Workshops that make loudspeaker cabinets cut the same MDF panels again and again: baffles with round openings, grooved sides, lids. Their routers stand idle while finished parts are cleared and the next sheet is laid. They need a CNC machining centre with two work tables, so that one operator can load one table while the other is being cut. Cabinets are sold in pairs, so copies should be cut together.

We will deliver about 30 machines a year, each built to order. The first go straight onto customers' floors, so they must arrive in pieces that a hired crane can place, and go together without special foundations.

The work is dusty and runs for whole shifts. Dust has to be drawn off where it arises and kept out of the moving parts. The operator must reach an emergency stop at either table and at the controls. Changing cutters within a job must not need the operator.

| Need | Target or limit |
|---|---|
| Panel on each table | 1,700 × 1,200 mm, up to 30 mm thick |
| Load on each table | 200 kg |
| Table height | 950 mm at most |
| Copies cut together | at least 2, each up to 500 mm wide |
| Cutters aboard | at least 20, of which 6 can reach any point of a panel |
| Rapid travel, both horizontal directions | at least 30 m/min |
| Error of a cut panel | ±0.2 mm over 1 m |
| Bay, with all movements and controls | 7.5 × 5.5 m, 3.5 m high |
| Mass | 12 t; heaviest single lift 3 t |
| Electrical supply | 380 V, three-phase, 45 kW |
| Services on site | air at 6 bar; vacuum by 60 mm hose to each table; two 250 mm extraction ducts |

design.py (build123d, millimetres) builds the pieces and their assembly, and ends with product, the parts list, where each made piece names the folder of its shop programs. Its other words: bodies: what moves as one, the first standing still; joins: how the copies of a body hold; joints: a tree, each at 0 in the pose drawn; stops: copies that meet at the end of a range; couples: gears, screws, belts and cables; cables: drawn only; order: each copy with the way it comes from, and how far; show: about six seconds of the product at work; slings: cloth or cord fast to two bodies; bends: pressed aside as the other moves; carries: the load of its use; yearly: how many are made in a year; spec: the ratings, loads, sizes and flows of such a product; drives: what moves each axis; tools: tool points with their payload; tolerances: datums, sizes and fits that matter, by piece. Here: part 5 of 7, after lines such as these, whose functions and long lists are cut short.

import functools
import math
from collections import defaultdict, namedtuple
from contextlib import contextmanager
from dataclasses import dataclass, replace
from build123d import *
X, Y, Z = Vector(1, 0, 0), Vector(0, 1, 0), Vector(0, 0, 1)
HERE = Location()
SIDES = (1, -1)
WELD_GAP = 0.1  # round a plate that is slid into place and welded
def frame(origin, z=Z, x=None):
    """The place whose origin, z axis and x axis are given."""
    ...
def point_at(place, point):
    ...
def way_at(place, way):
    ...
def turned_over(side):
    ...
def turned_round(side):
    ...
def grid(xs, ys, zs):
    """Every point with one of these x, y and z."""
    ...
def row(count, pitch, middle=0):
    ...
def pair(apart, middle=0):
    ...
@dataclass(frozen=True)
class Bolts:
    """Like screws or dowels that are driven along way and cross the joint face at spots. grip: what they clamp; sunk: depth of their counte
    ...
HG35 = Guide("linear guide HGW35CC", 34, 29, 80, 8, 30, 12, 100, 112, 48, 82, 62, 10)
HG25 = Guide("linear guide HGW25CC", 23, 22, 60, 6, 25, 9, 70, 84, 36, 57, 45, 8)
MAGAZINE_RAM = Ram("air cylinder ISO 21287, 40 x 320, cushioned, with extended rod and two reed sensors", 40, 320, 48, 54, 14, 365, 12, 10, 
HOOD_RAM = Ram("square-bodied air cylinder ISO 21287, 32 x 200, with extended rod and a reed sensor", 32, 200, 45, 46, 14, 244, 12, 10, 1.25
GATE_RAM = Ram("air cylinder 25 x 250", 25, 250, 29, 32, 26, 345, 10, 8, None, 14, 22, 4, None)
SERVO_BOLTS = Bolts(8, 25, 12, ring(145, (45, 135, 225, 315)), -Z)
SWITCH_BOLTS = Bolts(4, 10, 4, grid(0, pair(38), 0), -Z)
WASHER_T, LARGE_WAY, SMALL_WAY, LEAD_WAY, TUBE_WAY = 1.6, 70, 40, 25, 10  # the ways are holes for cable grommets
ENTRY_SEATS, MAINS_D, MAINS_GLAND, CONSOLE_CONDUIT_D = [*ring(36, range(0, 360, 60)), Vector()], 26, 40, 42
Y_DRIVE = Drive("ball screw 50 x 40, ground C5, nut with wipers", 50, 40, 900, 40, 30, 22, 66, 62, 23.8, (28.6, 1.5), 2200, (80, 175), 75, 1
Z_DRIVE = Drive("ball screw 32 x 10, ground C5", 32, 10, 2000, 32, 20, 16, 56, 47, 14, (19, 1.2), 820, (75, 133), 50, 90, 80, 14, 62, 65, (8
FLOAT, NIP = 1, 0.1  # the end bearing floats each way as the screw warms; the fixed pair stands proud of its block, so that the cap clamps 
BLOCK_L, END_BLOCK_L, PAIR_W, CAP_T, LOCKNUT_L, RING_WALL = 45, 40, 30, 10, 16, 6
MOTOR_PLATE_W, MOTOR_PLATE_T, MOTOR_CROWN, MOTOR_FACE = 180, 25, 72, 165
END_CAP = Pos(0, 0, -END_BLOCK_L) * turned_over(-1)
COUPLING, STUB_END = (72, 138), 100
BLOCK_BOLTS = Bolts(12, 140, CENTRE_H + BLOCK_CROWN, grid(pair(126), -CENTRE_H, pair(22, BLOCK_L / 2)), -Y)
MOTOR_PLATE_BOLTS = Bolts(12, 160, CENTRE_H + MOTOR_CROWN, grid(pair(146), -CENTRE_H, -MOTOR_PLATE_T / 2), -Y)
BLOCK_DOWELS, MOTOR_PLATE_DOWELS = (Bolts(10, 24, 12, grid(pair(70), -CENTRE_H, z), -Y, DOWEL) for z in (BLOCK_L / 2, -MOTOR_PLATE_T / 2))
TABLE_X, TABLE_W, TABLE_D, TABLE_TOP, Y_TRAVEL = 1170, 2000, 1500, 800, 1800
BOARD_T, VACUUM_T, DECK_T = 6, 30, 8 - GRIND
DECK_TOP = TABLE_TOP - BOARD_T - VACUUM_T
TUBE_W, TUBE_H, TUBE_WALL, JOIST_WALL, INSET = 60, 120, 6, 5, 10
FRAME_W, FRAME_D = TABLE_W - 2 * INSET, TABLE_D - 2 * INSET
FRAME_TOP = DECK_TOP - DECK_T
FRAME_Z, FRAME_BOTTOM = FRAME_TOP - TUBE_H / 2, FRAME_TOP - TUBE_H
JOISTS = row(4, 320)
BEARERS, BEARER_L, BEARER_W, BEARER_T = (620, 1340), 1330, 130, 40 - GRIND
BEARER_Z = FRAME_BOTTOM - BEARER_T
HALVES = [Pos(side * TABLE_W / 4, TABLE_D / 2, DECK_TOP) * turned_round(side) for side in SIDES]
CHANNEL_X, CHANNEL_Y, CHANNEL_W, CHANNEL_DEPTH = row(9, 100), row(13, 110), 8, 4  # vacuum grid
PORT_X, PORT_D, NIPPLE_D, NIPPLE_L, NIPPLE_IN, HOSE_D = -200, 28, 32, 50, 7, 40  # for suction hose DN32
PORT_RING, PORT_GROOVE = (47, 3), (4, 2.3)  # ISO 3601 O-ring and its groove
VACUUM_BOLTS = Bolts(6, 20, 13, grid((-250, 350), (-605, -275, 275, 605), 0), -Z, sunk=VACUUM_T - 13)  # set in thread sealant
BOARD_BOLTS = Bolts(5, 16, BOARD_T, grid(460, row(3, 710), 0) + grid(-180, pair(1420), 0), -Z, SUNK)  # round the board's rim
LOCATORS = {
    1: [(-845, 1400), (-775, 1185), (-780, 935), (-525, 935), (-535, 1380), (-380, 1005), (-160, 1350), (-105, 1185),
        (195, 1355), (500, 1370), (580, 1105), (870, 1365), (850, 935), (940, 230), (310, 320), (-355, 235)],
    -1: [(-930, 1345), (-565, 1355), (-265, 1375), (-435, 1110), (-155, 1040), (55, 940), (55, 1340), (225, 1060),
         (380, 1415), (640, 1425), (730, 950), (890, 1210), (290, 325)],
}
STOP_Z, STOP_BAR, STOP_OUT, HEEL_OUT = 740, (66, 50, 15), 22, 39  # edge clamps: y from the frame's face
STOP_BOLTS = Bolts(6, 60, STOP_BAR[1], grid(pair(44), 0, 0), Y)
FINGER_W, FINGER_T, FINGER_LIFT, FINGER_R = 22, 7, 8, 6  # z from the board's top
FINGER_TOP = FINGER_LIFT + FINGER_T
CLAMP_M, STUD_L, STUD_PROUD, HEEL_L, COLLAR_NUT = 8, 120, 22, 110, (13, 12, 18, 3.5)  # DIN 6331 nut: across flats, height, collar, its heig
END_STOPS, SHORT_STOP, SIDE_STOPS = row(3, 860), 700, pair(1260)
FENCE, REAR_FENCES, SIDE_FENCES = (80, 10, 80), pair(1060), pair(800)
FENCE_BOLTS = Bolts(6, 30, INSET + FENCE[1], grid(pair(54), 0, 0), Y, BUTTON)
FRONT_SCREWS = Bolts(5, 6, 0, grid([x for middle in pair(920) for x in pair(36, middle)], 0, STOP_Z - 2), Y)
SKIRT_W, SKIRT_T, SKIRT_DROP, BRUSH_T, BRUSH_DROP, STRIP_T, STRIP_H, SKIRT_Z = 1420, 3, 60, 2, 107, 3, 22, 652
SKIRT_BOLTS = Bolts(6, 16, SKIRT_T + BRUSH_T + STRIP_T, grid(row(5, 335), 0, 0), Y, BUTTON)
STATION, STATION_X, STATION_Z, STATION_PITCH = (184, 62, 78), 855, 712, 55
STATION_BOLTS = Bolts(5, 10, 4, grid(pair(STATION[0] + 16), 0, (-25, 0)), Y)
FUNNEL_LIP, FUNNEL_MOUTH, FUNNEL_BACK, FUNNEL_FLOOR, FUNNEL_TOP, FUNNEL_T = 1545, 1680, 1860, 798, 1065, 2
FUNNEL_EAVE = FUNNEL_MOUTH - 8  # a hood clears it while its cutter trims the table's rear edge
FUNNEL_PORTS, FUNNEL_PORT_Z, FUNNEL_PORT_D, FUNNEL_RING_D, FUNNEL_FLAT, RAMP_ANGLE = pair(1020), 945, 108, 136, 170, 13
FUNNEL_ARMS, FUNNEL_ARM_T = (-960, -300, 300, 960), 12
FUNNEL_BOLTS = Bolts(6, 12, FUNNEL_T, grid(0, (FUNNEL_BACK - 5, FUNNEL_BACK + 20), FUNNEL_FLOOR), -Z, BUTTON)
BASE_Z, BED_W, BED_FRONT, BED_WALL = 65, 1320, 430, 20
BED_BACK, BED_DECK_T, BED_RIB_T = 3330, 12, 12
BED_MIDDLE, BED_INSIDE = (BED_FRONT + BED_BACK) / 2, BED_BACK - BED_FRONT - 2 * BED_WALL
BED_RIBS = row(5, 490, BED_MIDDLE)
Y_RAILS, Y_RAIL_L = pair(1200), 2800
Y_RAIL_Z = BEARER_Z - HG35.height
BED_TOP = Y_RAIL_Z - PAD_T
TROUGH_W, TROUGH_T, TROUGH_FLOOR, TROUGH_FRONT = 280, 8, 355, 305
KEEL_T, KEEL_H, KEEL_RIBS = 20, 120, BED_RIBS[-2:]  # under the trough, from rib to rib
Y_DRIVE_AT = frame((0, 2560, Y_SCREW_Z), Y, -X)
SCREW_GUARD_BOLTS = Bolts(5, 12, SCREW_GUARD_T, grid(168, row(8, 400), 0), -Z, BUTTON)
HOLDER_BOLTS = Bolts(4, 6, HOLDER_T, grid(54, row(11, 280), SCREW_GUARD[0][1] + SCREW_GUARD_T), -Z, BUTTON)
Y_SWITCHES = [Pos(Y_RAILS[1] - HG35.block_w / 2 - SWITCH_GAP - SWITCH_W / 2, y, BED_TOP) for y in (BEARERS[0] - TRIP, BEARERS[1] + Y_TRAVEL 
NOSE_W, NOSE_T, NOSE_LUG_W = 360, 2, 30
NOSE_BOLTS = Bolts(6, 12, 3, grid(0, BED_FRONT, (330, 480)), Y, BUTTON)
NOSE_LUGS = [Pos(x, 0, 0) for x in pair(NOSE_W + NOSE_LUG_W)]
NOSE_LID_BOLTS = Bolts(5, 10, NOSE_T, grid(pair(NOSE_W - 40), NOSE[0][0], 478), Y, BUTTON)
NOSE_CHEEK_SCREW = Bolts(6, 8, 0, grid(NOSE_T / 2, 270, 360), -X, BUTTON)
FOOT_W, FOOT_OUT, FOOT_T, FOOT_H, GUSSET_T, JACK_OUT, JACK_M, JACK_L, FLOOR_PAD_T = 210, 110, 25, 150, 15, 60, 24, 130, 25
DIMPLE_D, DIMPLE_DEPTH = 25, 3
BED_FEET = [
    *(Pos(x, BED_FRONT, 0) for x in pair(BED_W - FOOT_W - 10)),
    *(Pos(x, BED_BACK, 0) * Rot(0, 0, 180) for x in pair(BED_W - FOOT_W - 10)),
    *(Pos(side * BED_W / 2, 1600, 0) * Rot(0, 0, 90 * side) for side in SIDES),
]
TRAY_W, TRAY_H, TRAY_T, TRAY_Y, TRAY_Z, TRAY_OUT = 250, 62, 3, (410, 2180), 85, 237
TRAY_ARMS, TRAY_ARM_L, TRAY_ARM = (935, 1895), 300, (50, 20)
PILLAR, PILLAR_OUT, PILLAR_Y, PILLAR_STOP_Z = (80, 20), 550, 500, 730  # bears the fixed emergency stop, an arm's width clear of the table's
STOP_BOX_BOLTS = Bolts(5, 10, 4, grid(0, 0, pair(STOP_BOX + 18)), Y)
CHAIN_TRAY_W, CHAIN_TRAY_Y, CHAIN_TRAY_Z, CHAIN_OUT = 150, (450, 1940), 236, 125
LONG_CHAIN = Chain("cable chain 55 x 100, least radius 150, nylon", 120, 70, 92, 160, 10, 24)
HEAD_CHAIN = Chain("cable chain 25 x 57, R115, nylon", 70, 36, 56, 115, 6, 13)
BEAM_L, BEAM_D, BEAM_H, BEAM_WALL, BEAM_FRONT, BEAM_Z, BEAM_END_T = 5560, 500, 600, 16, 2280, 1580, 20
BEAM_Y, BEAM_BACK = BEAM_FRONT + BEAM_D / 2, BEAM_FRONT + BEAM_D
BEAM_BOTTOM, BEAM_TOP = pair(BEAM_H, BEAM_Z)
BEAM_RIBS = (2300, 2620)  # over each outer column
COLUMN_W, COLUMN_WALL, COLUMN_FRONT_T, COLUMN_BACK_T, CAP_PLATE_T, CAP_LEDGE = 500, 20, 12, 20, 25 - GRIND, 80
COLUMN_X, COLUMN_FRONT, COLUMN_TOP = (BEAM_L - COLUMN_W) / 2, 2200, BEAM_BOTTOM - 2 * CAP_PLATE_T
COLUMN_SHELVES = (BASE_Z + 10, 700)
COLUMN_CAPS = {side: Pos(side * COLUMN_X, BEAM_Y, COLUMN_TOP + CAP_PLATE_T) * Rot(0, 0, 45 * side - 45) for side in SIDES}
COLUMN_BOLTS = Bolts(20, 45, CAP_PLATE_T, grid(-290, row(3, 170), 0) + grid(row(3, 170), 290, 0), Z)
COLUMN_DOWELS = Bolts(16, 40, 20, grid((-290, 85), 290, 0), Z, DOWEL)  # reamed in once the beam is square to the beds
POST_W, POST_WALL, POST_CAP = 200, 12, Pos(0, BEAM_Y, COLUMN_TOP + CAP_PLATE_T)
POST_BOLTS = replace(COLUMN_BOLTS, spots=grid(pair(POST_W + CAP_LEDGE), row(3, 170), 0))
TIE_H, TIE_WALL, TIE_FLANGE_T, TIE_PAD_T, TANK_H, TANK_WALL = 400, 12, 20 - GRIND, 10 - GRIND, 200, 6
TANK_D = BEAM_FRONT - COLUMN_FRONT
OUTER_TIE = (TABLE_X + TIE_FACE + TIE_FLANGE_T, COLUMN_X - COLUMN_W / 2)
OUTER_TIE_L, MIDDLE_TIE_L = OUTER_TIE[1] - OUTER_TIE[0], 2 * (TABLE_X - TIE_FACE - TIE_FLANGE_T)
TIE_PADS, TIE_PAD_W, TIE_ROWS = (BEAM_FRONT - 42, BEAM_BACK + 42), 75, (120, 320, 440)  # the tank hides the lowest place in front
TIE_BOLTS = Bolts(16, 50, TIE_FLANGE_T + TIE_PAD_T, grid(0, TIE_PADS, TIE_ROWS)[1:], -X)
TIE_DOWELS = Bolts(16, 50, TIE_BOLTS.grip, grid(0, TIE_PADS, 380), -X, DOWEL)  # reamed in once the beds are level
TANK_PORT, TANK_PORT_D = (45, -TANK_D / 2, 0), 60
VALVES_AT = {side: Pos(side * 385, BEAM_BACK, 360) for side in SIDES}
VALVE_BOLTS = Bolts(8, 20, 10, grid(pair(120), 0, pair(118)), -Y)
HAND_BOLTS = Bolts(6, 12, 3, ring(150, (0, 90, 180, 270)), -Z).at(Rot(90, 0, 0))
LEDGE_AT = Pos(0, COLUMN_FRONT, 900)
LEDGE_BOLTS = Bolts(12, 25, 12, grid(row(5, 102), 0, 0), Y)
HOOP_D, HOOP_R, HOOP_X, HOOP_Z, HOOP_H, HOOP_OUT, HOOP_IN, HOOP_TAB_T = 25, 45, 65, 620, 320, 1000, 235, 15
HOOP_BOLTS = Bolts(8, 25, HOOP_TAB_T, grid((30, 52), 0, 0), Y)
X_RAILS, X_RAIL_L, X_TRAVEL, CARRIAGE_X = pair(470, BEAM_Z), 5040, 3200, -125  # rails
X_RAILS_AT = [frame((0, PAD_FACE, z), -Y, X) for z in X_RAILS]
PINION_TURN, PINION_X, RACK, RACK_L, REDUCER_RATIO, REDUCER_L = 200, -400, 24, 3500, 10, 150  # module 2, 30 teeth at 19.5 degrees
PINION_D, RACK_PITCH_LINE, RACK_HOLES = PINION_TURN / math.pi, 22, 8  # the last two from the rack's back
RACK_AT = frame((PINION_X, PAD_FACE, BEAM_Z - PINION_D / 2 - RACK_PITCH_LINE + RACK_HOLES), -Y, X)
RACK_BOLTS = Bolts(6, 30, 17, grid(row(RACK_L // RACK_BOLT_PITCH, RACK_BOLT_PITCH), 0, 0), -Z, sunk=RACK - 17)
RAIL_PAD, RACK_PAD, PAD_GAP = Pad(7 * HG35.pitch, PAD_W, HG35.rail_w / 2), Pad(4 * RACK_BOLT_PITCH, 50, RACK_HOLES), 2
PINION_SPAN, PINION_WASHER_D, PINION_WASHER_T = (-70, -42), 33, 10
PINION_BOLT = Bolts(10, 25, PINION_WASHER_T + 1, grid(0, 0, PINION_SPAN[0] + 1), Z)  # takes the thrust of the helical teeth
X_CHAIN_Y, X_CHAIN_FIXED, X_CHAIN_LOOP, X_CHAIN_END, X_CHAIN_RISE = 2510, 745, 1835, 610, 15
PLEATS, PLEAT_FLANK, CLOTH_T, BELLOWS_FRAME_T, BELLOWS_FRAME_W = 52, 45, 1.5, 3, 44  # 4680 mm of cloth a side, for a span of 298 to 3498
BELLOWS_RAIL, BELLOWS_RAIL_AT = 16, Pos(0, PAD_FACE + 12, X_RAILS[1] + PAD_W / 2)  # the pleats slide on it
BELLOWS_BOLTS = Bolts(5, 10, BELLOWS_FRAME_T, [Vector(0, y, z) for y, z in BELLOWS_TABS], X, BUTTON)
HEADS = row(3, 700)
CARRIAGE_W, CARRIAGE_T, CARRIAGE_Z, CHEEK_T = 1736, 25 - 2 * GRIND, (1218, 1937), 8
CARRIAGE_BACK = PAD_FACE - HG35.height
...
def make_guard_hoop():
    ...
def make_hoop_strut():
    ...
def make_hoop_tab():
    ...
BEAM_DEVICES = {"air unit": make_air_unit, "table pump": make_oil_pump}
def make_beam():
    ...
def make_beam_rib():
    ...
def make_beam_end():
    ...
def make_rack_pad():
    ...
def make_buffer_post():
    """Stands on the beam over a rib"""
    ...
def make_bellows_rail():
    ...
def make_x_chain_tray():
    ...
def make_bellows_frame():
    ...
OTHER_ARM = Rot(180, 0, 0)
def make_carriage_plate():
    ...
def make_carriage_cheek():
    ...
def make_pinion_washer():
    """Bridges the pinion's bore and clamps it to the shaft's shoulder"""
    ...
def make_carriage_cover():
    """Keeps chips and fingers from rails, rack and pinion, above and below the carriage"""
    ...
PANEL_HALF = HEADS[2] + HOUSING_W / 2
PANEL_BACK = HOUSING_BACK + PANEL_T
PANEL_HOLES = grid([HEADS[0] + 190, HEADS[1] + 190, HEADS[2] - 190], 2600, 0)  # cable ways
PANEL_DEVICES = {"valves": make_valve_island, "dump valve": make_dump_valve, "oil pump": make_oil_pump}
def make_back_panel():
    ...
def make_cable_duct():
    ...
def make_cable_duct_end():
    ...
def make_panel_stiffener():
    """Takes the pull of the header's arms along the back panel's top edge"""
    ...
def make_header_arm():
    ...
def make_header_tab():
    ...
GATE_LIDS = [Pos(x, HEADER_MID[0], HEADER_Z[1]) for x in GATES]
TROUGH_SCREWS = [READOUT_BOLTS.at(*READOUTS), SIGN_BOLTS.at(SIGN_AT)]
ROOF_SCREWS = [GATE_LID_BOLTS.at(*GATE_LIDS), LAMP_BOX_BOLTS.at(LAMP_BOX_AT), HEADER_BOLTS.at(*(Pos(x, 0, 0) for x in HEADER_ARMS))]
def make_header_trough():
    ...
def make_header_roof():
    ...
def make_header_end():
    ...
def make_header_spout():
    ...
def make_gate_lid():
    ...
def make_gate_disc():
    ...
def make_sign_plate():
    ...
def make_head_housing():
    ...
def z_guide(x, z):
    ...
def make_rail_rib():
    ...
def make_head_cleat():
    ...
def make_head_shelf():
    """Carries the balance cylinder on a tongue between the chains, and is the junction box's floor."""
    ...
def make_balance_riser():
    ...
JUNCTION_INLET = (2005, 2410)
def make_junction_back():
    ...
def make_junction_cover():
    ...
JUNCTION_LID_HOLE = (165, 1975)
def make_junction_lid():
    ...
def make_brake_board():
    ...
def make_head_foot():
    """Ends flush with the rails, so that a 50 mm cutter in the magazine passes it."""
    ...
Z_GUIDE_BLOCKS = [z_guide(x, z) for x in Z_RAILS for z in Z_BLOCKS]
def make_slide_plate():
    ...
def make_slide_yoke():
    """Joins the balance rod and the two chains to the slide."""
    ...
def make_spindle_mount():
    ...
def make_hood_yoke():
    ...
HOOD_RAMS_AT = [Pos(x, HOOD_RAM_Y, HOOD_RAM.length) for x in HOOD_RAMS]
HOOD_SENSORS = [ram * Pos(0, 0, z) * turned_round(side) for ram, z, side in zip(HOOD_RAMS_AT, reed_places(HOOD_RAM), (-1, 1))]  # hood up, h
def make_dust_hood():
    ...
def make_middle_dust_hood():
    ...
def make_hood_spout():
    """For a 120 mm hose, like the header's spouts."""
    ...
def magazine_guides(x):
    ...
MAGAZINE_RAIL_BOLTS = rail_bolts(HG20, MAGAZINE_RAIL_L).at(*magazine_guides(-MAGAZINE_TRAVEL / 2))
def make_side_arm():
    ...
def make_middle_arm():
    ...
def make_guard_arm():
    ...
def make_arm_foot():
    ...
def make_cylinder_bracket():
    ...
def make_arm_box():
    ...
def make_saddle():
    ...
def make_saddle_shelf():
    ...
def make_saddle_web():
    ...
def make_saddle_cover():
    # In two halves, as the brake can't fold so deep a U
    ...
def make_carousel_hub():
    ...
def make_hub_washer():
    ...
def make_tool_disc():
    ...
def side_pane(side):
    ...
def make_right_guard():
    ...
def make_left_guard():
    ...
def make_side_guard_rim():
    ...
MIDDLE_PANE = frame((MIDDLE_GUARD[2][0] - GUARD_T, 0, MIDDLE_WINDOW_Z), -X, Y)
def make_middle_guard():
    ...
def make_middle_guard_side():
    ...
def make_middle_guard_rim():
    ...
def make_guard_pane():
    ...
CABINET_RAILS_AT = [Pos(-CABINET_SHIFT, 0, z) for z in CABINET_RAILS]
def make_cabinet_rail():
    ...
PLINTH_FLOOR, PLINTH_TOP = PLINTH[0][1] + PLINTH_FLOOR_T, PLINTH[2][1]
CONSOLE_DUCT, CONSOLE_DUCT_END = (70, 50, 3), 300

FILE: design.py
@made("Plinth side", SHEET)
def make_plinth_side():
    with BuildPart() as part:
        prism("x", PLINTH_T, outline(*sheet_faces(PLINTH, PLINTH_T)[0]))
    return part.part


@made("Plinth floor")
def make_plinth_floor():
    with BuildPart() as part:
        block(CONSOLE_W - 2 * PLINTH_T, (PLINTH[-1][0] + PLINTH_T + WELD_GAP, PLINTH[0][0] - PLINTH_T - WELD_GAP), (PLINTH[0][1], PLINTH_FLOOR))
        tap(CASTOR_BOLTS.at(*CASTORS), through=PLINTH_FLOOR_T)
    return part.part


@made("Plinth weight")
def make_plinth_weight():
    with BuildPart() as part:
        block(*PLINTH_WEIGHT[:2], (0, PLINTH_WEIGHT[2]))
    return part.part


@made("Console duct")
def make_console_duct():
    with BuildPart() as part:
        hollow("y", (CONSOLE_POST_Y + CONSOLE_POST_D / 2, CONSOLE_DUCT_END), *CONSOLE_DUCT)
    return part.part


@bought("Duct grommet", "rubber grommet for a 70 x 50 tube and a 42 mm conduit", "rubber", "black rubber")
def make_duct_grommet():
    w, h, wall = CONSOLE_DUCT
    with BuildPart() as part:
        prism("y", (0, 5), oblongs(w, h - 1, 2 * wall))
        prism("y", (-10, 0), oblongs(w - 2 * wall + 1, h - 2 * wall + 1, wall + 0.5))
        prism("y", (-10, 5), circles(CONSOLE_CONDUIT_D + 0.4), CUT)
    return part.part


# ================================================================ assembly
class Plan:
    """Where each copy stands, which body it belongs to, what it is joined to, and the way it comes in."""

    def __init__(self):
        self.places, self.bodies, self.joins, self.steps = defaultdict(list), {"frame": []}, [], []
        self.joints, self.couples, self.drives, self.tools, self.cables, self.slings, self.bends, self.stops = ([] for _ in range(8))
        self.place, self.body, self.groups = HERE, "frame", 0

    @contextmanager
    def within(self, place=HERE, body=None):
        before = self.place, self.body
        self.place, self.body = self.place * place, body or self.body
        yield
        self.place, self.body = before

    @contextmanager
    def group(self, name, way, travel=1000):
        """What is put in here is built aside, and then comes in as one."""
        outer, self.steps = self.steps, []
        yield
        self.groups += 1
        outer.append({"group": f"{name} {self.groups}", "steps": self.steps})
        self.steps = outer
        self.step([f"@{name} {self.groups}"], way, travel)

    def step(self, names, way, travel):
        if not self.steps:
            self.steps.append({"put": names})
        elif isinstance(way, list):
            self.steps.append({"put": names, "path": [way_at(self.place, move) for move in way]})
        else:
            self.steps.append({"put": names, "from": [round(v, 6) for v in way_at(self.place, way)], "travel": travel})

    def copies(self, make, places, body=None, **joins):
        names = []
        for place in [places] if isinstance(places, Location) else places:
            self.places[make].append(self.place * place)
            names.append(f"{make.piece}-{len(self.places[make])}")
        self.bodies.setdefault(body or self.body, []).extend(names)
        self.joins += [[name, other, kind] for kind, others in joins.items() for name in names for other in others]
        return names

    def put(self, make, places=HERE, way=Z, travel=600, body=None, **joins):
        names = self.copies(make, places, body, **joins)
        self.step(list(names), way, travel)
        return names

    def also(self, make, places=HERE, body=None, **joins):
        """A further part of the bought unit that has just been put."""
        names = self.copies(make, places, body, **joins)
        self.steps[-1]["put"] += names
        return names

    def bolt(self, bolts, *places, travel=None):
        bolts = bolts.at(*places) if places else bolts
        return self.put(screw(bolts.head, bolts.m, bolts.length), [frame(spot - bolts.way * bolts.grip, -bolts.way) for spot in bolts.spots], -bolts.way, travel or bolts.length + 10)

    def dowel(self, pins, into, *places, travel=40):
        pins = pins.at(*places) if places else pins
        self.put(dowel_pin(pins.m, pins.length), [frame(spot - pins.way * pins.grip, pins.way) for spot in pins.spots], -pins.way, travel, press=into)

    def joint(self, name, kind, moves, at, axis, span=None, **more):
        self.joints.append({"name": name, "type": kind, "on": self.body, "moves": moves, "at": point_at(self.place, at),
                            "axis": [round(v, 6) for v in way_at(self.place, axis)], **({"range": span} if span else {}), **more})

    def drive(self, joint, by, rated, peak, speed, brake=False):
        self.drives.append({"joint": joint, "by": by, "rated": round(rated, 1), "peak": round(peak, 1), "speed": round(speed), "brake": brake})

    def each(self, make):
        return [place * make() for place in self.places[make]]


plan = Plan()
put, also, bolt, dowel, group, within = plan.put, plan.also, plan.bolt, plan.dowel, plan.group, plan.within
SERVO_RPM, OVERLOAD, EFFICIENCY, AIR_MPA = 2000, 3, 0.9, 0.6
Y_TORQUE, X_TORQUE, Z_TORQUE = 23.3, 9.5, 8
TABLES_IN = {"y1": 1150, "y2": 1150}  # at the loading place the chip funnels stand under the spindles, and the controller keeps the heads up


def pull(ram):
    """The force of an air cylinder on its rod's side."""
    return AIR_MPA * math.pi / 4 * (ram.bore**2 - ram.rod**2)


def weld_nuts(screws, t, sheet):
    for bolts in screws:
        make = {4: make_weld_nut_m4, 5: make_weld_nut_m5, 6: make_weld_nut_m6}[bolts.m]
        put(make, [frame(spot + bolts.way * t, bolts.way) for spot in bolts.spots], bolts.way, 30, weld=sheet)


def weld_foot(place, wall):
    with within(place * Pos(0, 0, BASE_Z)):
        plate = put(make_foot_plate, way=-Y, weld=wall)
        put(make_foot_gusset, [Pos(x, 0, 0) for x in pair(FOOT_W - GUSSET_T)], -Y, weld=wall + plate)


def jacks(feet):
    screws = put(make_jack_screw, [foot * Pos(0, -JACK_OUT, FLOOR_PAD_T - DIMPLE_DEPTH - point_of(DIMPLE_D)) for foot in feet], Z, 200)
    put(make_thin_nut_m24, [foot * frame((0, -JACK_OUT, BASE_Z - FOOT_T), -Z) for foot in feet], -Z, 40)  # locks the level
    return screws


def floor_pads(feet):
    return put(make_floor_pad, [foot * Pos(0, -JACK_OUT, 0) for foot in feet], -Y, 100)


def weld_seats(drive, make_end_seat, onto):
    put(make_end_seat, Pos(0, 0, -drive.span), Y, weld=onto)
    return put(make_drive_seat, way=Y, weld=onto), put(make_motor_seat, Pos(0, 0, MOTOR_FACE), Y, weld=onto)


def weld_pads(make, pad, length, place, onto):
    """The row under one rail or rack, stitch welded along both sides."""
    with within(place):
        return put(make, [Pos(x, 0, 0) for x in row(length // pad.pitch, pad.pitch)], travel=300, weld=onto)


Y_PARTS = (make_y_thrust_block, make_y_ball_screw, make_y_ball_nut, make_y_nut_bracket, make_y_rear_buffer, make_y_front_buffer, make_y_thrust_bearing_inner, make_y_thrust_bearing_outer,
           make_y_bearing_cap, make_y_locknut, make_y_coupling, make_y_motor, make_y_rotor, make_y_end_block, make_y_end_bearing_inner, make_y_end_bearing_outer, make_y_circlip)
Z_PARTS = (make_z_thrust_block, make_z_ball_screw, make_z_ball_nut, make_z_nut_bracket, make_z_upper_buffer, make_z_lower_buffer, make_z_thrust_bearing_inner, make_z_thrust_bearing_outer,
           make_z_bearing_cap, make_z_locknut, make_z_coupling, make_z_motor, make_z_rotor, make_z_end_block, make_z_end_bearing_inner, make_z_end_bearing_outer, make_z_circlip)


def fit_ball_screw(axis, drive, parts, base, nut_at, carries, torque, brake=False):
    """Motor, coupling, fixed bearing pair, screw, nut and floating bearing of one axis."""
    housing, screw_shaft, ball, bracket, buffer, end_buffer, inner, outer, cap, lock, clutch, motor, rotor, end, end_inner, end_outer, clip = parts
    turning, tail, flange = f"{axis} screw", Pos(0, 0, -drive.span), Pos(0, 0, MOTOR_FACE)
    dowel(BLOCK_DOWELS, base[0])
    dowel(MOTOR_PLATE_DOWELS, base[1], flange)
    put(housing, way=Y)
    bolt(BLOCK_BOLTS)
    with group("ball screw", -Z, drive.span + 400):
        shaft = put(screw_shaft, body=turning)
        with within(nut_at, carries):
            nut = also(ball)
            if drive is Y_DRIVE:
                with group("nut bracket", -Z, drive.span):
                    blade = put(make_y_nut_blade, BLADE_AT, Y, weld=put(bracket))
                    put(make_y_nut_flange, way=Y, weld=blade)
            else:
                put(bracket, way=-Z, travel=drive.span)
            bolt(nut_bolts(drive))
        put(buffer, Pos(0, 0, -drive.buffers[0] - 1), Z, body=turning, press=shaft)
        put(end_buffer, tail * Pos(0, 0, 1), -Z, body=turning, press=shaft)
    put(outer, Pos(0, 0, BLOCK_L - PAIR_W), Z, 120)
    also(inner, Pos(0, 0, BLOCK_L - PAIR_W), turning)
    put(cap, Pos(0, 0, BLOCK_L), Z, 120)
    bolt(cap_bolts(drive), Pos(0, 0, BLOCK_L))
    put(lock, Pos(0, 0, BLOCK_L), Z, 120, turning)
    hub = put(clutch, Pos(0, 0, COUPLING[0]), Z, 120, turning, clamp=shaft)
    put(make_motor_plate, flange, Y, 200)
    bolt(MOTOR_PLATE_BOLTS, flange)
    by = put(motor, flange * Rot(0, 0, 180), Z, 200) + also(rotor, flange, turning, clamp=hub)
    bolt(SERVO_BOLTS, flange)
    put(end, tail, -Z, 120)
    bolt(end_bolts(drive), tail)
    seat = tail * Pos(0, 0, FLOAT - END_BLOCK_L)
    put(end_outer, seat, -Z, 120)
    also(end_inner, seat, turning, press=shaft)
    put(clip, seat, -Z, 120, turning, snap=shaft)
    put(cap, tail * END_CAP, -Z, 120)
    bolt(cap_bolts(drive), tail * END_CAP)
    force = torque * 2000 * math.pi / drive.lead * EFFICIENCY
    plan.joint(turning, "hinge", turning, (0, 0, BLOCK_L - PAIR_W / 2), Z)
    plan.couples.append({"follows": turning, "drive": axis, "ratio": -360 / drive.lead, "between": shaft + nut, "unit": True})
    plan.drive(axis, by, force, OVERLOAD * force, drive.rpm / 60 * drive.lead, brake)


def fit_chain(make, chain, pins, moves_with, packing=0):
    put(make)
    also(make_chain_pin, [Pos(x, side * (chain.width - chain.wall) / 2, z) for x, z in pins[1:-1] for side in SIDES])
    also(make_chain_end, chain_end(chain, pins, -1), moves_with)
    bolt(chain_bolts(chain, packing))


def fit_oiler(place):
    with within(place):
        put(make_oil_distributor, travel=100)
        bolt(OILER_BOLTS)

def build_bed(side, number):
    pads, rails = floor_pads(BED_FEET), [Pos(x, BED_MIDDLE, Y_RAIL_Z) * Rot(0, 0, 90) for x in Y_RAILS[::-1]]
    with group("bed", Z):
        trough = put(make_bed_trough)
        ribs = put(make_bed_rib, [Pos(0, y, 0) for y in BED_RIBS], -Z, weld=trough)
        put(make_trough_keel, Pos(0, 0, TROUGH_FLOOR - TROUGH_T), -Z, weld=trough + [rib for rib, y in zip(ribs, BED_RIBS) if y in KEEL_RIBS])
        walls = {s: put(make_bed_side, Pos(s * (BED_W - BED_WALL) / 2, 0, 0), X * s, weld=ribs) for s in SIDES}
        front = put(make_bed_front, Pos(0, BED_FRONT, 0), -Y, weld=walls[1] + walls[-1] + trough)
        put(make_trough_gusset, Pos(0, BED_FRONT, TROUGH_FLOOR - TROUGH_T), -Y, weld=trough + front)
        back = put(make_bed_back, Pos(0, BED_BACK, 0), Y, weld=walls[1] + walls[-1] + trough)
        decks = [put(make_bed_deck, Pos(0, BED_MIDDLE, BED_TOP) * turned_round(s), weld=walls[s] + trough) for s in SIDES]
        for place, deck in zip(rails, decks):
            weld_pads(make_rail_pad, RAIL_PAD, Y_RAIL_L, place, deck)
        for place, wall in zip(BED_FEET, (front, front, back, back, walls[1], walls[-1])):
            weld_foot(place, wall)
        for make, s, z in ((make_tray_arm, side, TRAY_Z), (make_chain_tray_arm, -side, CHAIN_TRAY_Z)):
            put(make, [Pos(s * BED_W / 2, y, z) * turned_round(s) for y in TRAY_ARMS], X * s, weld=walls[s])
            put(make_tie_pad, [Pos(s * (BED_W + TIE_PAD_T) / 2, y, 0) for y in TIE_PADS], X * s, weld=walls[s])
        arm = put(make_stop_arm, Pos(side * BED_W / 2, PILLAR_Y, TRAY_Z) * turned_round(side), X * side, weld=walls[side])
        put(make_stop_pillar, Pos(side * (BED_W / 2 + PILLAR_OUT), PILLAR_Y, TRAY_Z), weld=arm)
        with within(Y_DRIVE_AT):
            base = weld_seats(Y_DRIVE, make_y_end_seat, trough)
        plan.joins += [[jack, pad, "rests"] for jack, pad in zip(jacks(BED_FEET), pads)]
    put(make_y_rail, rails)
    bolt(rail_bolts(HG35, Y_RAIL_L), *rails)
    put(make_y_block, [Pos(x, y, Y_RAIL_Z) * Rot(0, 0, 90) for x in Y_RAILS for y in BEARERS], -Y, 1200, f"table {number}")
    plan.joint(f"y{number}", "slide", f"table {number}", (Y_RAILS[1], BEARERS[0], BEARER_Z), Y, [0, Y_TRAVEL])
    with within(Y_DRIVE_AT):
        fit_ball_screw(f"y{number}", Y_DRIVE, Y_PARTS, base, Y_DRIVE_AT.inverse() * Y_NUT_AT, f"table {number}", Y_TORQUE)
    for s in SIDES:
        with within(Pos(0, BED_MIDDLE, BED_TOP) * turned_round(s)):
            with group("screw guard", [Z * 3, X * 100, Z * 300]):
                put(make_screw_guard)
                put(make_slot_brush_holder, SLOT_SEAL_AT, travel=50)
                bristles = also(make_slot_brush, SLOT_SEAL_AT * frame(Z * sum(BRISTLES) * (s < 0), Z * s, X))
                bolt(HOLDER_BOLTS)
            bolt(SCREW_GUARD_BOLTS)
        plan.bends.append([*bristles, f"Y nut blade-{number}"])
    put(make_limit_sensor, Y_SWITCHES)
    bolt(SWITCH_BOLTS, *Y_SWITCHES)
    bolt(BED_EARTH)
    with group("nose", -Y):
        cover = put(make_nose_cover)
        weld_nuts([NOSE_LID_BOLTS], NOSE_T, cover)
        for s, lug in zip(SIDES[::-1], NOSE_LUGS):
            cheek = put(make_nose_cheek, Pos(s * (NOSE_W - NOSE_T) / 2, 0, 0), X * s, weld=cover)
            put(make_nose_lug, lug, X * s, weld=cheek)
            screws = replace(NOSE_CHEEK_SCREW, way=X * -s).at(Pos((s * NOSE_W - NOSE_T) / 2, 0, 0))
            weld_nuts([screws], NOSE_T, cheek)
            bolt(screws)
    bolt(NOSE_BOLTS, *NOSE_LUGS)
    put(make_nose_lid, way=-Y)
    bolt(NOSE_LID_BOLTS)
    arms = [Pos(0, y, 0) for y in TRAY_ARMS]
    with within(Pos(side * (BED_W / 2 + TRAY_OUT), 0, TRAY_Z)):
        put(make_slotted_tray)
        bolt(tray_bolts(0), *arms)
    with within(Pos(-side * (BED_W / 2 + CHAIN_OUT), 0, CHAIN_TRAY_Z)):
        with group("chain tray", Z):
            weld_nuts([chain_bolts(LONG_CHAIN).at(Y_CHAIN_AT)], TRAY_T, put(make_y_chain_tray))
        bolt(CHAIN_TRAY_BOLTS, *arms)
        with within(Y_CHAIN_AT):
            fit_chain(make_y_chain, LONG_CHAIN, Y_PINS, f"table {number}")
    return walls


def fit_emergency_stop(place):
    with within(place):
        put(make_stop_collar, travel=100)
        put(make_emergency_stop, travel=100)


def fit_fixed_stop(number):
    """It stays at the front while its table is being cut"""
    face = PILLAR[1] / 2
    put(make_lead_grommet, frame((0, face, 0), Y), Y, 50, press=[f"Stop pillar-{number}"])
    with within(Pos(0, -face, 0)):
        put(make_stop_box, way=-Y, travel=200)
        bolt(STOP_BOX_BOLTS)
        fit_emergency_stop(frame((0, -STATION[1], 0), -Y))


def fit_clamps(xs):
    def places(out, z, way=Z):
        return [frame(spot, way, X) for spot in grid(xs, -out, z)]

    put(make_stop_bar, along_edge(xs), -Y, 50)
    bolt(STOP_BOLTS, *along_edge(xs))
    put(make_stop_stud, places(STOP_OUT, TABLE_TOP + FINGER_TOP + STUD_PROUD), travel=STUD_L)
    put(make_thin_nut_m8, places(STOP_OUT, STOP_Z - STOP_BAR[2] / 2, -Z), -Z, 30)
    put(make_stop_screw, places(HEEL_OUT, TABLE_TOP + FINGER_LIFT - HEEL_L, -Z), -Z, HEEL_L)
    put(make_stop_finger, places(0, TABLE_TOP), travel=50)
    put(make_collar_nut, places(STOP_OUT, TABLE_TOP + FINGER_TOP), travel=50)


def build_table(side):
    front, back = Pos(0, INSET, 0), Pos(0, TABLE_D - INSET, 0) * Rot(0, 0, 180)
    outer, inner = (Pos(s * FRAME_W / 2, TABLE_D / 2, 0) * Rot(0, 0, 90 * s) for s in (side, -side))
    with group("table frame", Z):
        first = put(make_right_table_front if side > 0 else make_left_table_front, front)
        joists = put(make_table_joist, [Pos(x, TABLE_D / 2, FRAME_Z) for x in JOISTS], weld=first)
        last = put(make_table_back, back, Y, weld=joists)
        sides = put(make_table_outer_side, outer, X * side, weld=first + last) + put(make_table_inner_side, inner, X * -side, weld=first + last)
        put(make_table_bearer, [Pos(0, y, BEARER_Z) for y in BEARERS], -Z, weld=joists)
        put(make_funnel_arm, [Pos(x, 0, 0) for x in FUNNEL_ARMS], Y, weld=last)
        deck = put(make_table_deck, Pos(0, 0, DECK_TOP), weld=first + last + sides + joists)
        put(make_vacuum_nipple, [Pos(port + Z * (FRAME_TOP - NIPPLE_L)) for port in VACUUM_PORTS], -Z, weld=deck)
        towed = Pos(-side * (BED_W / 2 + CHAIN_OUT), 0, CHAIN_TRAY_Z) * Y_CHAIN_END_AT
        put(make_chain_driver, towed, -Z, weld=deck)
        put(make_lead_grommet, front * frame((side * STATION_X, TUBE_W, FRAME_Z), Y), Y, 50, press=first)
        fit_oiler(TABLE_OILER)
    bolt(chain_bolts(LONG_CHAIN), towed)
    bolt(Y_BLOCK_BOLTS, *(Pos(x, y, Y_RAIL_Z) * Rot(0, 0, 90) for x in Y_RAILS for y in BEARERS))
    bolt(Y_BRACKET_BOLTS, Y_NUT_AT)
    for half in HALVES:
        put(make_port_o_ring, half * Pos(PORT_X, 0, PORT_GROOVE[1] / 2))
        put(make_vacuum_plate, half)
        put(make_washer_m6, [half * Pos(spot + Z * (VACUUM_BOLTS.grip - WASHER_T)) for spot in VACUUM_BOLTS.spots], travel=30)
        bolt(VACUUM_BOLTS, half)
        put(make_table_gasket, half * Pos(0, 0, VACUUM_T - CHANNEL_DEPTH / 2))
    board = put(make_top_board, Pos(0, 0, TABLE_TOP - BOARD_T))
    for half in HALVES:
        bolt(BOARD_BOLTS, half * Pos(0, 0, VACUUM_T))
    put(make_locating_block, [Pos(x, y, TABLE_TOP) for x, y in LOCATORS[side]], glue=board)
    for edge, stops, fences in ((front, front_stops(side), ()), (back, END_STOPS, REAR_FENCES), (outer, SIDE_STOPS, ()), (inner, SIDE_STOPS, SIDE_FENCES)):
        with within(edge):
            fit_clamps(stops)
            if fences:
                put(make_fence_packer, along_edge(fences), -Y, 50)
                put(make_fence, along_edge(fences), -Y, 50)
                bolt(FENCE_BOLTS, *along_edge(fences))
    bolt(FRONT_SCREWS, front)
    with within(front * Pos(0, 0, SKIRT_Z)):
        put(make_table_skirt, way=-Y)
        put(make_brush, way=-Y)
        put(make_skirt_strip, way=-Y)
        bolt(SKIRT_BOLTS)
    with within(front * Pos(side * STATION_X, 0, STATION_Z)):
        put(make_button_station, way=-Y)
        bolt(STATION_BOLTS)
        stop, pause, start = (frame(hole, -Y) for hole in STATION_HOLES[::side])
        fit_emergency_stop(stop)
        put(make_red_button, pause, -Y)
        put(make_green_button, start, -Y)
    with group("chip funnel", Z):
        floor = put(make_funnel_floor)
        wall = put(make_funnel_wall, weld=floor)
        put(make_funnel_ramp, Pos(0, FUNNEL_LIP, FUNNEL_FLOOR + FUNNEL_T) * Rot(RAMP_ANGLE, 0, 0), weld=floor + wall)
        put(make_funnel_port, [frame((x, FUNNEL_BACK + FUNNEL_T, FUNNEL_PORT_Z), Y) for x in FUNNEL_PORTS], Y, weld=wall)
        put(make_funnel_ring, [frame((x, FUNNEL_BACK, FUNNEL_PORT_Z), -Y) for x in FUNNEL_PORTS], -Y, weld=wall)
        put(make_funnel_ceiling, Pos(0, FUNNEL_EAVE, FUNNEL_TOP - FUNNEL_T) * turned_over(-1) * Rot(RAMP_ANGLE, 0, 0), -Y, weld=wall)
        put(make_funnel_roof, Pos(0, 0, FUNNEL_TOP), weld=wall)
    bolt(FUNNEL_BOLTS, *(Pos(x, 0, 0) for x in FUNNEL_ARMS))


def tie_to_bed(side, wall):
    """wall: 1 for the bed's right side, -1 for its left."""
    face = Pos(side * TABLE_X + wall * BED_W / 2, 0, 0)
    bolt(replace(TIE_BOLTS, way=X * -wall), face)
    dowel(replace(TIE_DOWELS, way=X * -wall), BED_SIDES[side][wall], face, travel=200)


def build_columns():
    tie_z = BASE_Z + TIE_H / 2
    with group("middle column", Z):
        tie = put(make_middle_tie, Pos(0, BEAM_Y, tie_z))
        for side in SIDES:
            put(make_tie_flange, Pos(side * (MIDDLE_TIE_L + TIE_FLANGE_T) / 2, 0, 0), X * side, weld=tie)
        post = put(make_middle_column, Pos(0, BEAM_Y, BASE_Z + TIE_H), weld=tie)
        put(make_middle_column_cap, POST_CAP, weld=post)
    for side in SIDES:
        tie_to_bed(side, -side)
        column = Pos(side * COLUMN_X, 0, 0)
        feet = [Pos(side * (COLUMN_W - FOOT_W - 10) / 2, y, 0) * Rot(0, 0, turn) for y, turn in ((COLUMN_FRONT, 0), (BEAM_BACK, 180))]
        pads = floor_pads([column * foot for foot in feet])
        with group("column", Z):
            with within(column):
                back = put(make_column_back, Pos(0, BEAM_BACK, 0))
                walls = {s: put(make_column_side, Pos(s * (COLUMN_W - COLUMN_WALL) / 2, 0, 0), X * s, weld=back) for s in SIDES}
                put(make_column_rib, [Pos(0, BEAM_Y, z) for z in COLUMN_SHELVES], -Y, weld=back + walls[1] + walls[-1])
                front = put(make_right_column_front if side > 0 else make_left_column_front, way=-Y, weld=walls[1] + walls[-1])
                cap = put(make_column_cap, column.inverse() * COLUMN_CAPS[side], weld=back + front + walls[1] + walls[-1])
                put(make_cap_gusset, [Pos(-side * COLUMN_W / 2, y, COLUMN_TOP) * turned_round(side) for y in pair(BEAM_D - 56, BEAM_Y)], X * -side, weld=cap + walls[-side])
                weld_foot(feet[0], front)
                weld_foot(feet[1], back)
            middle = side * sum(OUTER_TIE) / 2
            ties = put(make_outer_tie, Pos(middle, BEAM_Y, tie_z), X * -side, weld=walls[-side])
            tank = Pos(middle, COLUMN_FRONT + TANK_D / 2, BASE_Z + TANK_H / 2) * turned_over(side)
            ties += put(make_outer_tank, tank, X * -side, weld=walls[-side])
            put(make_tie_flange, Pos(side * (OUTER_TIE[0] - TIE_FLANGE_T / 2), 0, 0), X * -side, weld=ties)
            if side < 0:
                put(make_cabinet_rail, [CABINET_AT * place for place in CABINET_RAILS_AT], Y, weld=back)
            put(make_tank_plug, tank * frame(TANK_PORT, -Y), -Y, press=ties[1:])
            plan.joins += [[jack, pad, "rests"] for jack, pad in zip(jacks([column * foot for foot in feet]), pads)]
        tie_to_bed(side, side)
        with within(column):
            put(make_hand_hole_cover, hand_hole(side), -Y)
            bolt(HAND_BOLTS, hand_hole(side))
            put(make_column_ledge, LEDGE_AT, -Y)
            bolt(LEDGE_BOLTS, LEDGE_AT)
            with group("yellow frame", -Y, 500):
                place = Pos(side * HOOP_X, COLUMN_FRONT, HOOP_Z) * turned_over(side)
                with within(place):
                    hoops = put(make_guard_hoop, Pos(0, 0, -HOOP_H / 2))
                    struts = put(make_hoop_strut, HOOP_STRUTS, weld=hoops)
                    hoops += put(make_guard_hoop, Pos(0, 0, HOOP_H / 2), weld=struts)
                for tab, hoop in zip(hoop_places(side), hoops[::side]):
                    put(make_hoop_tab, tab, Y, weld=[hoop])
            bolt(HOOP_BOLTS, *hoop_places(side))
    put(make_vacuum_valve, list(VALVES_AT.values()), Y)
    bolt(VALVE_BOLTS, *VALVES_AT.values())


def build_beam():
    rails, feet = X_RAILS_AT, {}
    with group("beam", Z):
        beam = put(make_beam, Pos(0, BEAM_Y, BEAM_Z))
        for side in SIDES:
            for x in BEAM_RIBS:
                put(make_beam_rib, Pos(side * x, BEAM_Y, BEAM_Z), X * side, weld=beam)
            put(make_beam_end, Pos(side * (BEAM_L + BEAM_END_T) / 2, 0, 0), X * side, weld=beam)
            feet[side] = put(make_beam_foot, COLUMN_CAPS[side], -Z, weld=beam)
        put(make_middle_beam_foot, POST_CAP, -Z, weld=beam)
        put(make_buffer_post, X_BUFFERS, -Y, weld=beam)
        _, upper = (weld_pads(make_rail_pad, RAIL_PAD, X_RAIL_L, place, beam) for place in rails)
        weld_pads(make_rack_pad, RACK_PAD, RACK_L, RACK_AT, beam)
        put(make_bellows_rail, BELLOWS_RAIL_AT, weld=upper)
        for way, depth in ((-Y, 0), (Y, BEAM_D)):
            put(make_lead_grommet, [frame(spot + Y * depth, way) for spot in X_LEAD_WAYS], way, 50, press=beam)
    for side, cap in COLUMN_CAPS.items():
        inner, rear = (COLUMN_BOLTS.spots[:3], COLUMN_BOLTS.spots[3:])[::side]
        bolt(replace(COLUMN_BOLTS, spots=inner), cap, travel=CAP_LEDGE + COLUMN_BOLTS.length + 10)
        bolt(replace(COLUMN_BOLTS, spots=rear), cap)
        dowel(COLUMN_DOWELS, feet[side], cap, travel=200)
    bolt(POST_BOLTS, POST_CAP)
    put(make_x_rail, rails, -Y, 200)
    bolt(rail_bolts(HG35, X_RAIL_L), *rails)
    put(make_x_rack, RACK_AT, -Y, 200)
    bolt(RACK_BOLTS, RACK_AT)
    for k, x in enumerate(HEADS):
        put(make_x_block, [CARRIAGE * place for place in X_BLOCKS[k::3]], [X * (X_RAIL_L / 2 + HG35.block_l - x - CARRIAGE_X), Y * -300], body="carriage")
    for place in X_BUFFERS:
        put(make_x_buffer, place, way_at(place, Z), 50)
    put(make_limit_sensor, X_SWITCHES, -Y, 200)
    bolt(SWITCH_BOLTS, *X_SWITCHES)
    put(make_x_chain_tray, Pos(0, X_CHAIN_Y, BEAM_TOP))
    bolt(X_TRAY_BOLTS)
    bolt(BEAM_EARTH)
    for kind, make in BEAM_DEVICES.items():
        fit_device(kind, make, BEAM_BACK)
    plan.joint("x", "slide", "carriage", (CARRIAGE_X, CARRIAGE_BACK, X_RAILS[1]), X, pair(X_TRAVEL, -CARRIAGE_X))


def build_carriage():
    with group("carriage plate", -Y):
        plate = put(make_carriage_plate)
        for side in SIDES:
            put(make_carriage_cheek, Pos(side * (CARRIAGE_W + CHEEK_T) / 2, 0, 0), X * side, weld=plate)
        fit_oiler(CARRIAGE_OILER)
    bolt(X_BLOCK_BOLTS, *X_BLOCKS)
    for cover in COVERS:
        with within(cover):
            sheet = put(make_carriage_cover, way=[Z * 20, Y * -20, Z * 100, Y * -400])
            bolt(COVER_BOLTS)
            put(make_oil_line_grommet, Pos(*OIL_WAY, COVER_BOLTS.grip), travel=30, press=sheet)
    with within(REDUCER_AT):
        with group("x drive", Z):
            put(make_x_reducer)
            output, hub = also(make_x_reducer_output, body="x pinion"), also(make_x_reducer_input, body="x rotor")
            with within(body="x pinion"):
                pinion = put(make_x_pinion, way=-Z)
                put(make_pinion_washer, frame((0, 0, PINION_SPAN[0]), -Z), -Z)
                bolt(PINION_BOLT)
        bolt(SERVO_BOLTS, travel=REDUCER_L + 30)
        flange = Pos(0, 0, REDUCER_L) * Rot(0, 0, 45)
        by = put(make_x_motor, flange) + also(make_x_rotor, flange, "x rotor", clamp=hub)
        bolt(SERVO_BOLTS, flange)
        for name, z in (("x pinion", 0), ("x rotor", REDUCER_L)):
            plan.joint(name, "hinge", name, (0, 0, z), Z)
    plan.couples.append({"follows": "x pinion", "drive": "x", "ratio": -360 / (math.pi * PINION_D), "between": pinion + ["X rack-1"], "unit": True})
    plan.couples.append({"follows": "x rotor", "drive": "x pinion", "ratio": REDUCER_RATIO, "between": hub + output, "unit": True})
    force = X_TORQUE * REDUCER_RATIO * EFFICIENCY * 2000 / PINION_D
    plan.drive("x", by, force, OVERLOAD * force, SERVO_RPM / 60 / REDUCER_RATIO * math.pi * PINION_D)

def fit_bellows():
    for side, make in zip(SIDES, (make_right_bellows, make_left_bellows)):
        start, end = bellows_span(side)
        with group("bellows", -Y):
            cloth = put(make, Pos(start, 0, 0))
            for x, way in ((start, -1), (end, 1)):
                put(make_bellows_frame, Pos(x + way * BELLOWS_FRAME_T / 2, 0, 0), X * way, body="frame" if way == side else "carriage", glue=cloth)
        for x, way in ((start, -1), (end, 1)):
            with within(Pos(x + way * BELLOWS_FRAME_T, 0, 0), "frame" if way == side else "carriage"):
                bolt(replace(BELLOWS_BOLTS, way=X * way))
        plan.slings.append([*cloth, "frame", "carriage"])


def build_head(n):
    rails, slide = [z_guide(x, Z_RAIL_Z) for x in Z_RAILS], f"slide {n}"
    cleats = [Pos(0, CARRIAGE_FACE, z) for z in CLEATS]
    dowel(CLEAT_DOWEL, ["Carriage plate-1"], *cleats[::2])
    with group("head", -Y):
        housing = put(make_head_housing)
        with within(Z_DRIVE_AT):
            base = weld_seats(Z_DRIVE, make_z_end_seat, housing)
        ribs = put(make_rail_rib, [Pos(x, 0, 0) for x in Z_RAILS], -Y, weld=housing)
        put(make_head_cleat, cleats, Y, weld=housing)
        shelf = put(make_head_shelf, way=-Y, weld=housing + ribs)
        wall = put(make_junction_back, weld=shelf)
        put(make_small_grommet, frame((JUNCTION_X[0], *JUNCTION_INLET), -X), -X, press=wall)
        put(make_lead_grommet, Pos(*SENSOR_WAY[:2], SHELF_Z + SHELF_T), press=shelf)
        put(make_z_rail, rails, -Y)
        bolt(rail_bolts(HG25, Z_RAIL_L), *rails)
        put(make_limit_sensor, Z_SWITCHES, -Y)
        bolt(SWITCH_BOLTS, *Z_SWITCHES)
        put(make_z_block, Z_GUIDE_BLOCKS, -Z, 1000, slide)
        plan.joint(f"z{n}", "slide", slide, (Z_RAILS[1], SLIDE_BACK, Z_BLOCKS[0]), Z, [-Z_TRAVEL, 0], after=TABLES_IN)
        with within(Z_DRIVE_AT):
            fit_ball_screw(f"z{n}", Z_DRIVE, Z_PARTS, base, Z_DRIVE_AT.inverse() * Z_NUT_AT, slide, Z_TORQUE, brake=True)
        put(make_balance_riser, BALANCE_AT)
        put(make_balance_cylinder, BALANCE_AT)
        also(make_balance_rod, frame((0, BALANCE_Y, SLIDE_Z[1] + YOKE_T), -Z), slide)
        bolt(BALANCE_BOLTS, BALANCE_AT)
        with within(body=slide):
            build_slide(n)
        put(make_head_foot, way=-Z)
        bolt(HEAD_FOOT_BOLTS, *(Pos(x, 0, 0) for x in Z_RAILS))
        put(make_head_chain, HEAD_CHAINS_AT, Z, 900)
        also(make_head_chain_pins, [place * Pos(0, y, 0) for place in HEAD_CHAINS_AT for y in (-HEAD_CHAIN.width / 2, HEAD_CHAIN.width / 2 - HEAD_CHAIN.wall)])
        also(make_head_chain_end, HEAD_CHAIN_ENDS, slide)
        bolt(chain_bolts(HEAD_CHAIN), *HEAD_CHAINS_AT)
        with within(body=slide):
            bolt(chain_bolts(HEAD_CHAIN), *HEAD_CHAIN_ENDS)
        with within(PCB_AT):
            put(make_board_standoff, [Pos(hole) for hole in PCB_HOLES])
            put(make_brake_board, Pos(0, 0, STANDOFF_L))
            bolt(Bolts(3, 6, PCB[2], PCB_HOLES, -Z), Pos(0, 0, STANDOFF_L))
        with within(NODE_AT):
            fit_device("node", make_head_node, 0)
        with group("junction cover", X):
            cover = put(make_junction_cover)
            lid = put(make_junction_lid, Pos(0, 0, JUNCTION_TOP), weld=cover)
            put(make_small_grommet, Pos(*JUNCTION_LID_HOLE, JUNCTION_TOP), press=lid)
            put(make_conduit_gland, GLAND_AT, X)
            put(make_gland_nut, GLAND_AT * frame((0, 0, -JUNCTION_T), -Z), -X)
        for bolts in JUNCTION_BOLTS:
            bolt(bolts)
    bolt(CLEAT_BOLTS, *cleats)


def build_slide(n):
    with group("slide", -Z):
        plate = put(make_slide_plate)
        put(make_slide_yoke)
        bolt(YOKE_BOLTS)
    bolt(Z_BLOCK_BOLTS, *Z_GUIDE_BLOCKS)
    bolt(Z_BRACKET_BOLTS, Z_NUT_AT)
    put(make_thin_nut_m16, frame((0, BALANCE_Y, SLIDE_Z[1]), -Z), -Z, 30)
    fit_oiler(SLIDE_OILER)
    dowel(MOUNT_DOWELS, plate)
    with group("spindle mount", -Y):
        dowel(SPINDLE_DOWELS, put(make_spindle_mount))
        put(make_hood_yoke)
        bolt(HOOD_YOKE_BOLTS)
    case = put(make_spindle, SPINDLE_AT, -Y)
    also(make_spindle_cowl, SPINDLE_AT)
    also(make_release_button, SPINDLE_AT * RELEASE_AT)
    shaft = also(make_spindle_shaft, SPINDLE_AT, f"spindle {n}")
    gripper = also(make_drawbar_gripper, SPINDLE_AT, f"spindle {n}")
    bolt(SPINDLE_BOLTS)
    tool = put(make_tool_holder, SPINDLE_AT, -Z, body=f"spindle {n}", clamp=gripper)
    plan.joint(f"spindle {n}", "hinge", f"spindle {n}", SPINDLE_AT.position, Z)
    plan.drive(f"spindle {n}", case + shaft, 6.4, 7.6, 24000 * 6)
    plan.tools.append({"on": tool[0], "at": point_at(plan.place * SPINDLE_AT, (0, 0, -TOOL_L)), "payload_kg": 5})
    with within(Pos(0, SPINDLE_Y, HOOD_TOP)):
        plan.joint(f"hood {n}", "slide", f"hood {n}", HOOD_RAMS_AT[0].position, Z, [-HOOD_DOWN, HOOD_UP])
        with group("dust hood", -Z), within(body=f"hood {n}"):
            hood = put(make_middle_dust_hood if n == 2 else make_dust_hood)
            with within(MIDDLE_HOOD_TURN if n == 2 else HERE):
                put(make_hood_spout, Pos(0, HOOD_NOSE_Y, 0), glue=hood)
                put(make_hood_skirt, way=-Z)
                for bolts in HOOD_SKIRT_BOLTS:
                    bolt(bolts)
                    put(make_nut_m5, frame(bolts.spots[0], bolts.way, Z), bolts.way, 20)
            barrels = put(make_hood_cylinder, HOOD_RAMS_AT)
            also(make_hood_sensor, HOOD_SENSORS)
            rods = also(make_hood_rod, [Pos(x, HOOD_RAM_Y, MOUNT_TOP - HOOD_TOP) for x in HOOD_RAMS], f"slide {n}")
            put(make_washer_m6, [Pos(spot - Z * HOOD_RAM_BOLTS.grip) for spot in HOOD_RAM_BOLTS.at(*HOOD_RAMS_AT).spots], -Z)
            bolt(HOOD_RAM_BOLTS, *HOOD_RAMS_AT)
    put(make_thin_nut_m10, [Pos(x, SPINDLE_Y + HOOD_RAM_Y, MOUNT_TOP + HOOD_YOKE_BOLTS.grip) for x in HOOD_RAMS], travel=30)
    plan.drive(f"hood {n}", [rods[0], barrels[0]], 2 * pull(HOOD_RAM), 2 * pull(HOOD_RAM), 200)


def build_magazine(n, side, middle=False):
    """side: -1 where x of the magazine's place points toward the spindle."""
    saddle, carousel, root = f"magazine {n}", f"carousel {n}", Pos(MIDDLE_ARM_ROOT if middle else SIDE_ARM_ROOT, 0, 0)
    toward = -1 if middle else 1  # the side of the saddle on which the cylinder lies
    face = toward * (RAM_BRACKET_X + RAM_BRACKET_T + middle * MAGAZINE_TRAVEL)
    with group("magazine", X * side):
        with within(turned_over(side)):
            arm = put(make_middle_arm if middle else make_side_arm)
            foot = put(make_arm_foot, root, -X, weld=arm)
            put(make_cylinder_bracket, Pos(face - toward * RAM_BRACKET_T / 2, 0, 0), -Y, weld=arm)
            if middle:
                put(make_arm_box, way=Y, weld=arm + foot)
            put(make_magazine_rail, magazine_guides(-MAGAZINE_TRAVEL / 2), -Y)
            bolt(MAGAZINE_RAIL_BOLTS)
            put(make_magazine_block, magazine_guides(0), X, body=saddle)
            plan.joint(saddle, "slide", saddle, (0, SADDLE_BACK, MAGAZINE_RAILS[0]), -X, [0, MAGAZINE_TRAVEL])
            nose = frame((face, SADDLE_Y, 0), X * -toward, Y)
            by = put(make_magazine_cylinder, nose, X * toward, 400)
            by += also(make_magazine_rod, frame((toward * ROD_SHOULDER, SADDLE_Y, 0), X * -toward), saddle)
            bands = [frame((face - toward * z, SADDLE_Y, 0), X, Z * side) for z in reed_places(MAGAZINE_RAM)]
            also(make_magazine_sensor, bands, clamp=by[:1])
            bolt(MAGAZINE_RAM_BOLTS, nose)
            bolt(BAND_BOLT, *bands)
            put(make_thin_nut_m10, frame((toward * SADDLE_W / 2, SADDLE_Y, 0), X * toward), X * -toward, 30, saddle)
        plan.drive(saddle, by, pull(MAGAZINE_RAM), pull(MAGAZINE_RAM), 300)
        with within(body=saddle):
            with group("saddle", [X * -30 * toward * side, Y * -400]):
                plate = put(make_saddle)
                shelf = put(make_saddle_shelf, Pos(0, 0, INDEXER_Z), -Y, weld=plate)
                put(make_saddle_web, Pos(0, 0, INDEXER_Z), weld=plate + shelf)
            bolt(SADDLE_BOLTS, *magazine_guides(0))
            motor = Pos(0, 0, INDEXER_Z) * turned_round(side)
            by = put(make_carousel_motor, motor) + also(make_carousel_motor_shaft, motor, carousel)
            bolt(INDEXER_BOLTS, motor)
            for half in map(turned_over, SIDES):
                put(make_saddle_cover, half, -Y)
                bolt(SADDLE_COVER_BOLTS, half)
            plan.joint(carousel, "hinge", carousel, motor.position, Z, after={saddle: 0})  # it indexes parked, clear of the head's rails
            plan.drive(carousel, by, 25, 60, 120)
        with within(Pos(0, 0, DISC_TOP - ARM_Z) * turned_round(side), carousel):
            with group("carousel", -Z):
                put(make_carousel_hub)
                put(make_tool_disc, way=-Z)
                bolt(DISC_BOLTS)
                forks = put(make_tool_fork, FORKS)
                bolt(FORK_BOLTS, *FORKS)
                for fork, place in zip(forks[1:], FORKS[1:]):
                    put(make_tool_holder, place * Pos(0, 0, CHANGE_Z - DISC_TOP), way_at(place, X), 100, snap=[fork])
            put(make_hub_washer, Pos(0, 0, HUB_SEAT - HUB_WASHER_T), -Z, HUB_L)
            bolt(HUB_SCREW, Pos(0, 0, HUB_L + INDEXER_COLLAR[1]), travel=HUB_L)
        if not middle:
            level = Pos(0, 0, (ARM_H + RIM_T) / 2)
            fit_guard(make_right_guard if side > 0 else make_left_guard, make_side_guard_rim, level * turned_over(side) * level.inverse(), side_pane(side), X * side)
            bolt(SIDE_GUARD_BOLTS, turned_over(side))
            bolt(replace(RIM_BOLTS, spots=[Vector(side * x, y, z) for x, y, z in RIM_BOLTS.spots]))
    bolt(ARM_BOLTS, turned_over(side) * root)
    if middle:
        with within(OTHER_ARM):
            with group("guard arm", X):
                arm = put(make_guard_arm)
                foot = put(make_arm_foot, root, -X, weld=arm)
                put(make_arm_box, way=Y, weld=arm + foot)
            bolt(ARM_BOLTS, root)
        fit_guard(make_middle_guard, make_middle_guard_rim, HERE, MIDDLE_PANE, X, [HERE, Pos(0, GUARD_T - 2 * MIDDLE_GUARD[-1][1], 0)])
        for turn in (HERE, OTHER_ARM):
            bolt(MIDDLE_GUARD_BOLTS, turn)


def fit_guard(make, rim, rim_at, pane, way, sides=()):
    with group("guard", way):
        shell = put(make)
        if sides:
            shell += put(make_middle_guard_side, sides, -X, weld=shell)
        put(rim, rim_at, weld=shell)
        with within(pane):
            put(make_guard_pane, travel=100)
            bolt(PANE_BOLTS)
            put(make_nut_m5, [Pos(spot) for spot in PANE_BOLTS.spots], travel=30)


def build_header():
    arms = [Pos(x, 0, 0) for x in HEADER_ARMS]
    with group("back panel", Y):
        panel = put(make_back_panel)
        for place in arms:
            arm = put(make_header_arm, place, -Y, weld=panel)
            put(make_header_tab, place, -Y, weld=arm)
        duct = put(make_cable_duct, way=Y, weld=panel)
        duct_ends = put(make_cable_duct_end, [Pos(x, 0, 0) for x in pair(2 * PANEL_HALF - 3)], Y, weld=panel + duct)
        put(make_panel_stiffener, weld=panel + duct_ends)
        put(make_large_grommet, [frame((x, HOUSING_BACK, z), -Y) for x, z, _ in PANEL_HOLES], -Y, press=panel)
        bolt(CARRIAGE_EARTH)
    bolt(PANEL_BOLTS, *(Pos(x, 0, 0) for x in HEADS), travel=DUCT_BACK - HOUSING_BACK + 30)
    for kind, make in PANEL_DEVICES.items():
        fit_device(kind, make, PANEL_BACK)
    with group("dust header", -Y):
        trough = put(make_header_trough)
        weld_nuts(TROUGH_SCREWS, HEADER_T, trough)
        with group("header roof", Z):
            roof = put(make_header_roof, weld=trough)
            weld_nuts(ROOF_SCREWS, HEADER_T, roof)
        put(make_header_spout, [Pos(x, HEADER_MID[0], HEADER_Z[0] - SPOUT_L) for x in GATES], -Z, weld=trough)
        for side in SIDES:
            with within(Pos(side * HEADER_L / 2, *HEADER_MID) * turned_round(side)):
                end = put(make_header_end, way=X, weld=trough + roof)
                put(make_duct_elbow, Pos(HEADER_T, 0, 0), X, weld=end)
    bolt(HEADER_BOLTS, *arms)
    for n, lid in enumerate(GATE_LIDS, 1):
        nose, seat = frame((0, 0, GATE_LID_BOLTS.grip), -Z, X), HEADER_Z[0] + HEADER_T - HEADER_Z[1]
        with within(lid):
            with group("blast gate", Z):
                put(make_gate_lid)
                by = put(make_gate_cylinder, nose) + also(make_gate_rod, frame((0, 0, seat + GATE_T), -Z), f"gate {n}")
                bolt(GATE_RAM_BOLTS, nose)
                put(make_gate_disc, Pos(0, 0, seat), -Z, body=f"gate {n}")
                put(make_thin_nut_m8, frame((0, 0, seat), -Z), -Z, 30, f"gate {n}")
            bolt(GATE_LID_BOLTS)
            plan.joint(f"gate {n}", "slide", f"gate {n}", nose.position, Z, [0, GATE_TRAVEL])
        plan.drive(f"gate {n}", by, pull(GATE_RAM), pull(GATE_RAM), 200)
    put(make_readout, READOUTS, -Y)
    bolt(READOUT_BOLTS, *READOUTS)
    put(make_sign_plate, SIGN_AT, -Y)
    bolt(SIGN_BOLTS, SIGN_AT)
    with within(LAMP_BOX_AT):
        put(make_lamp_box)
        bolt(LAMP_BOX_BOLTS)
        put(make_pilot_lamp, [frame(hole, -Y) for hole in LAMP_HOLES], -Y)
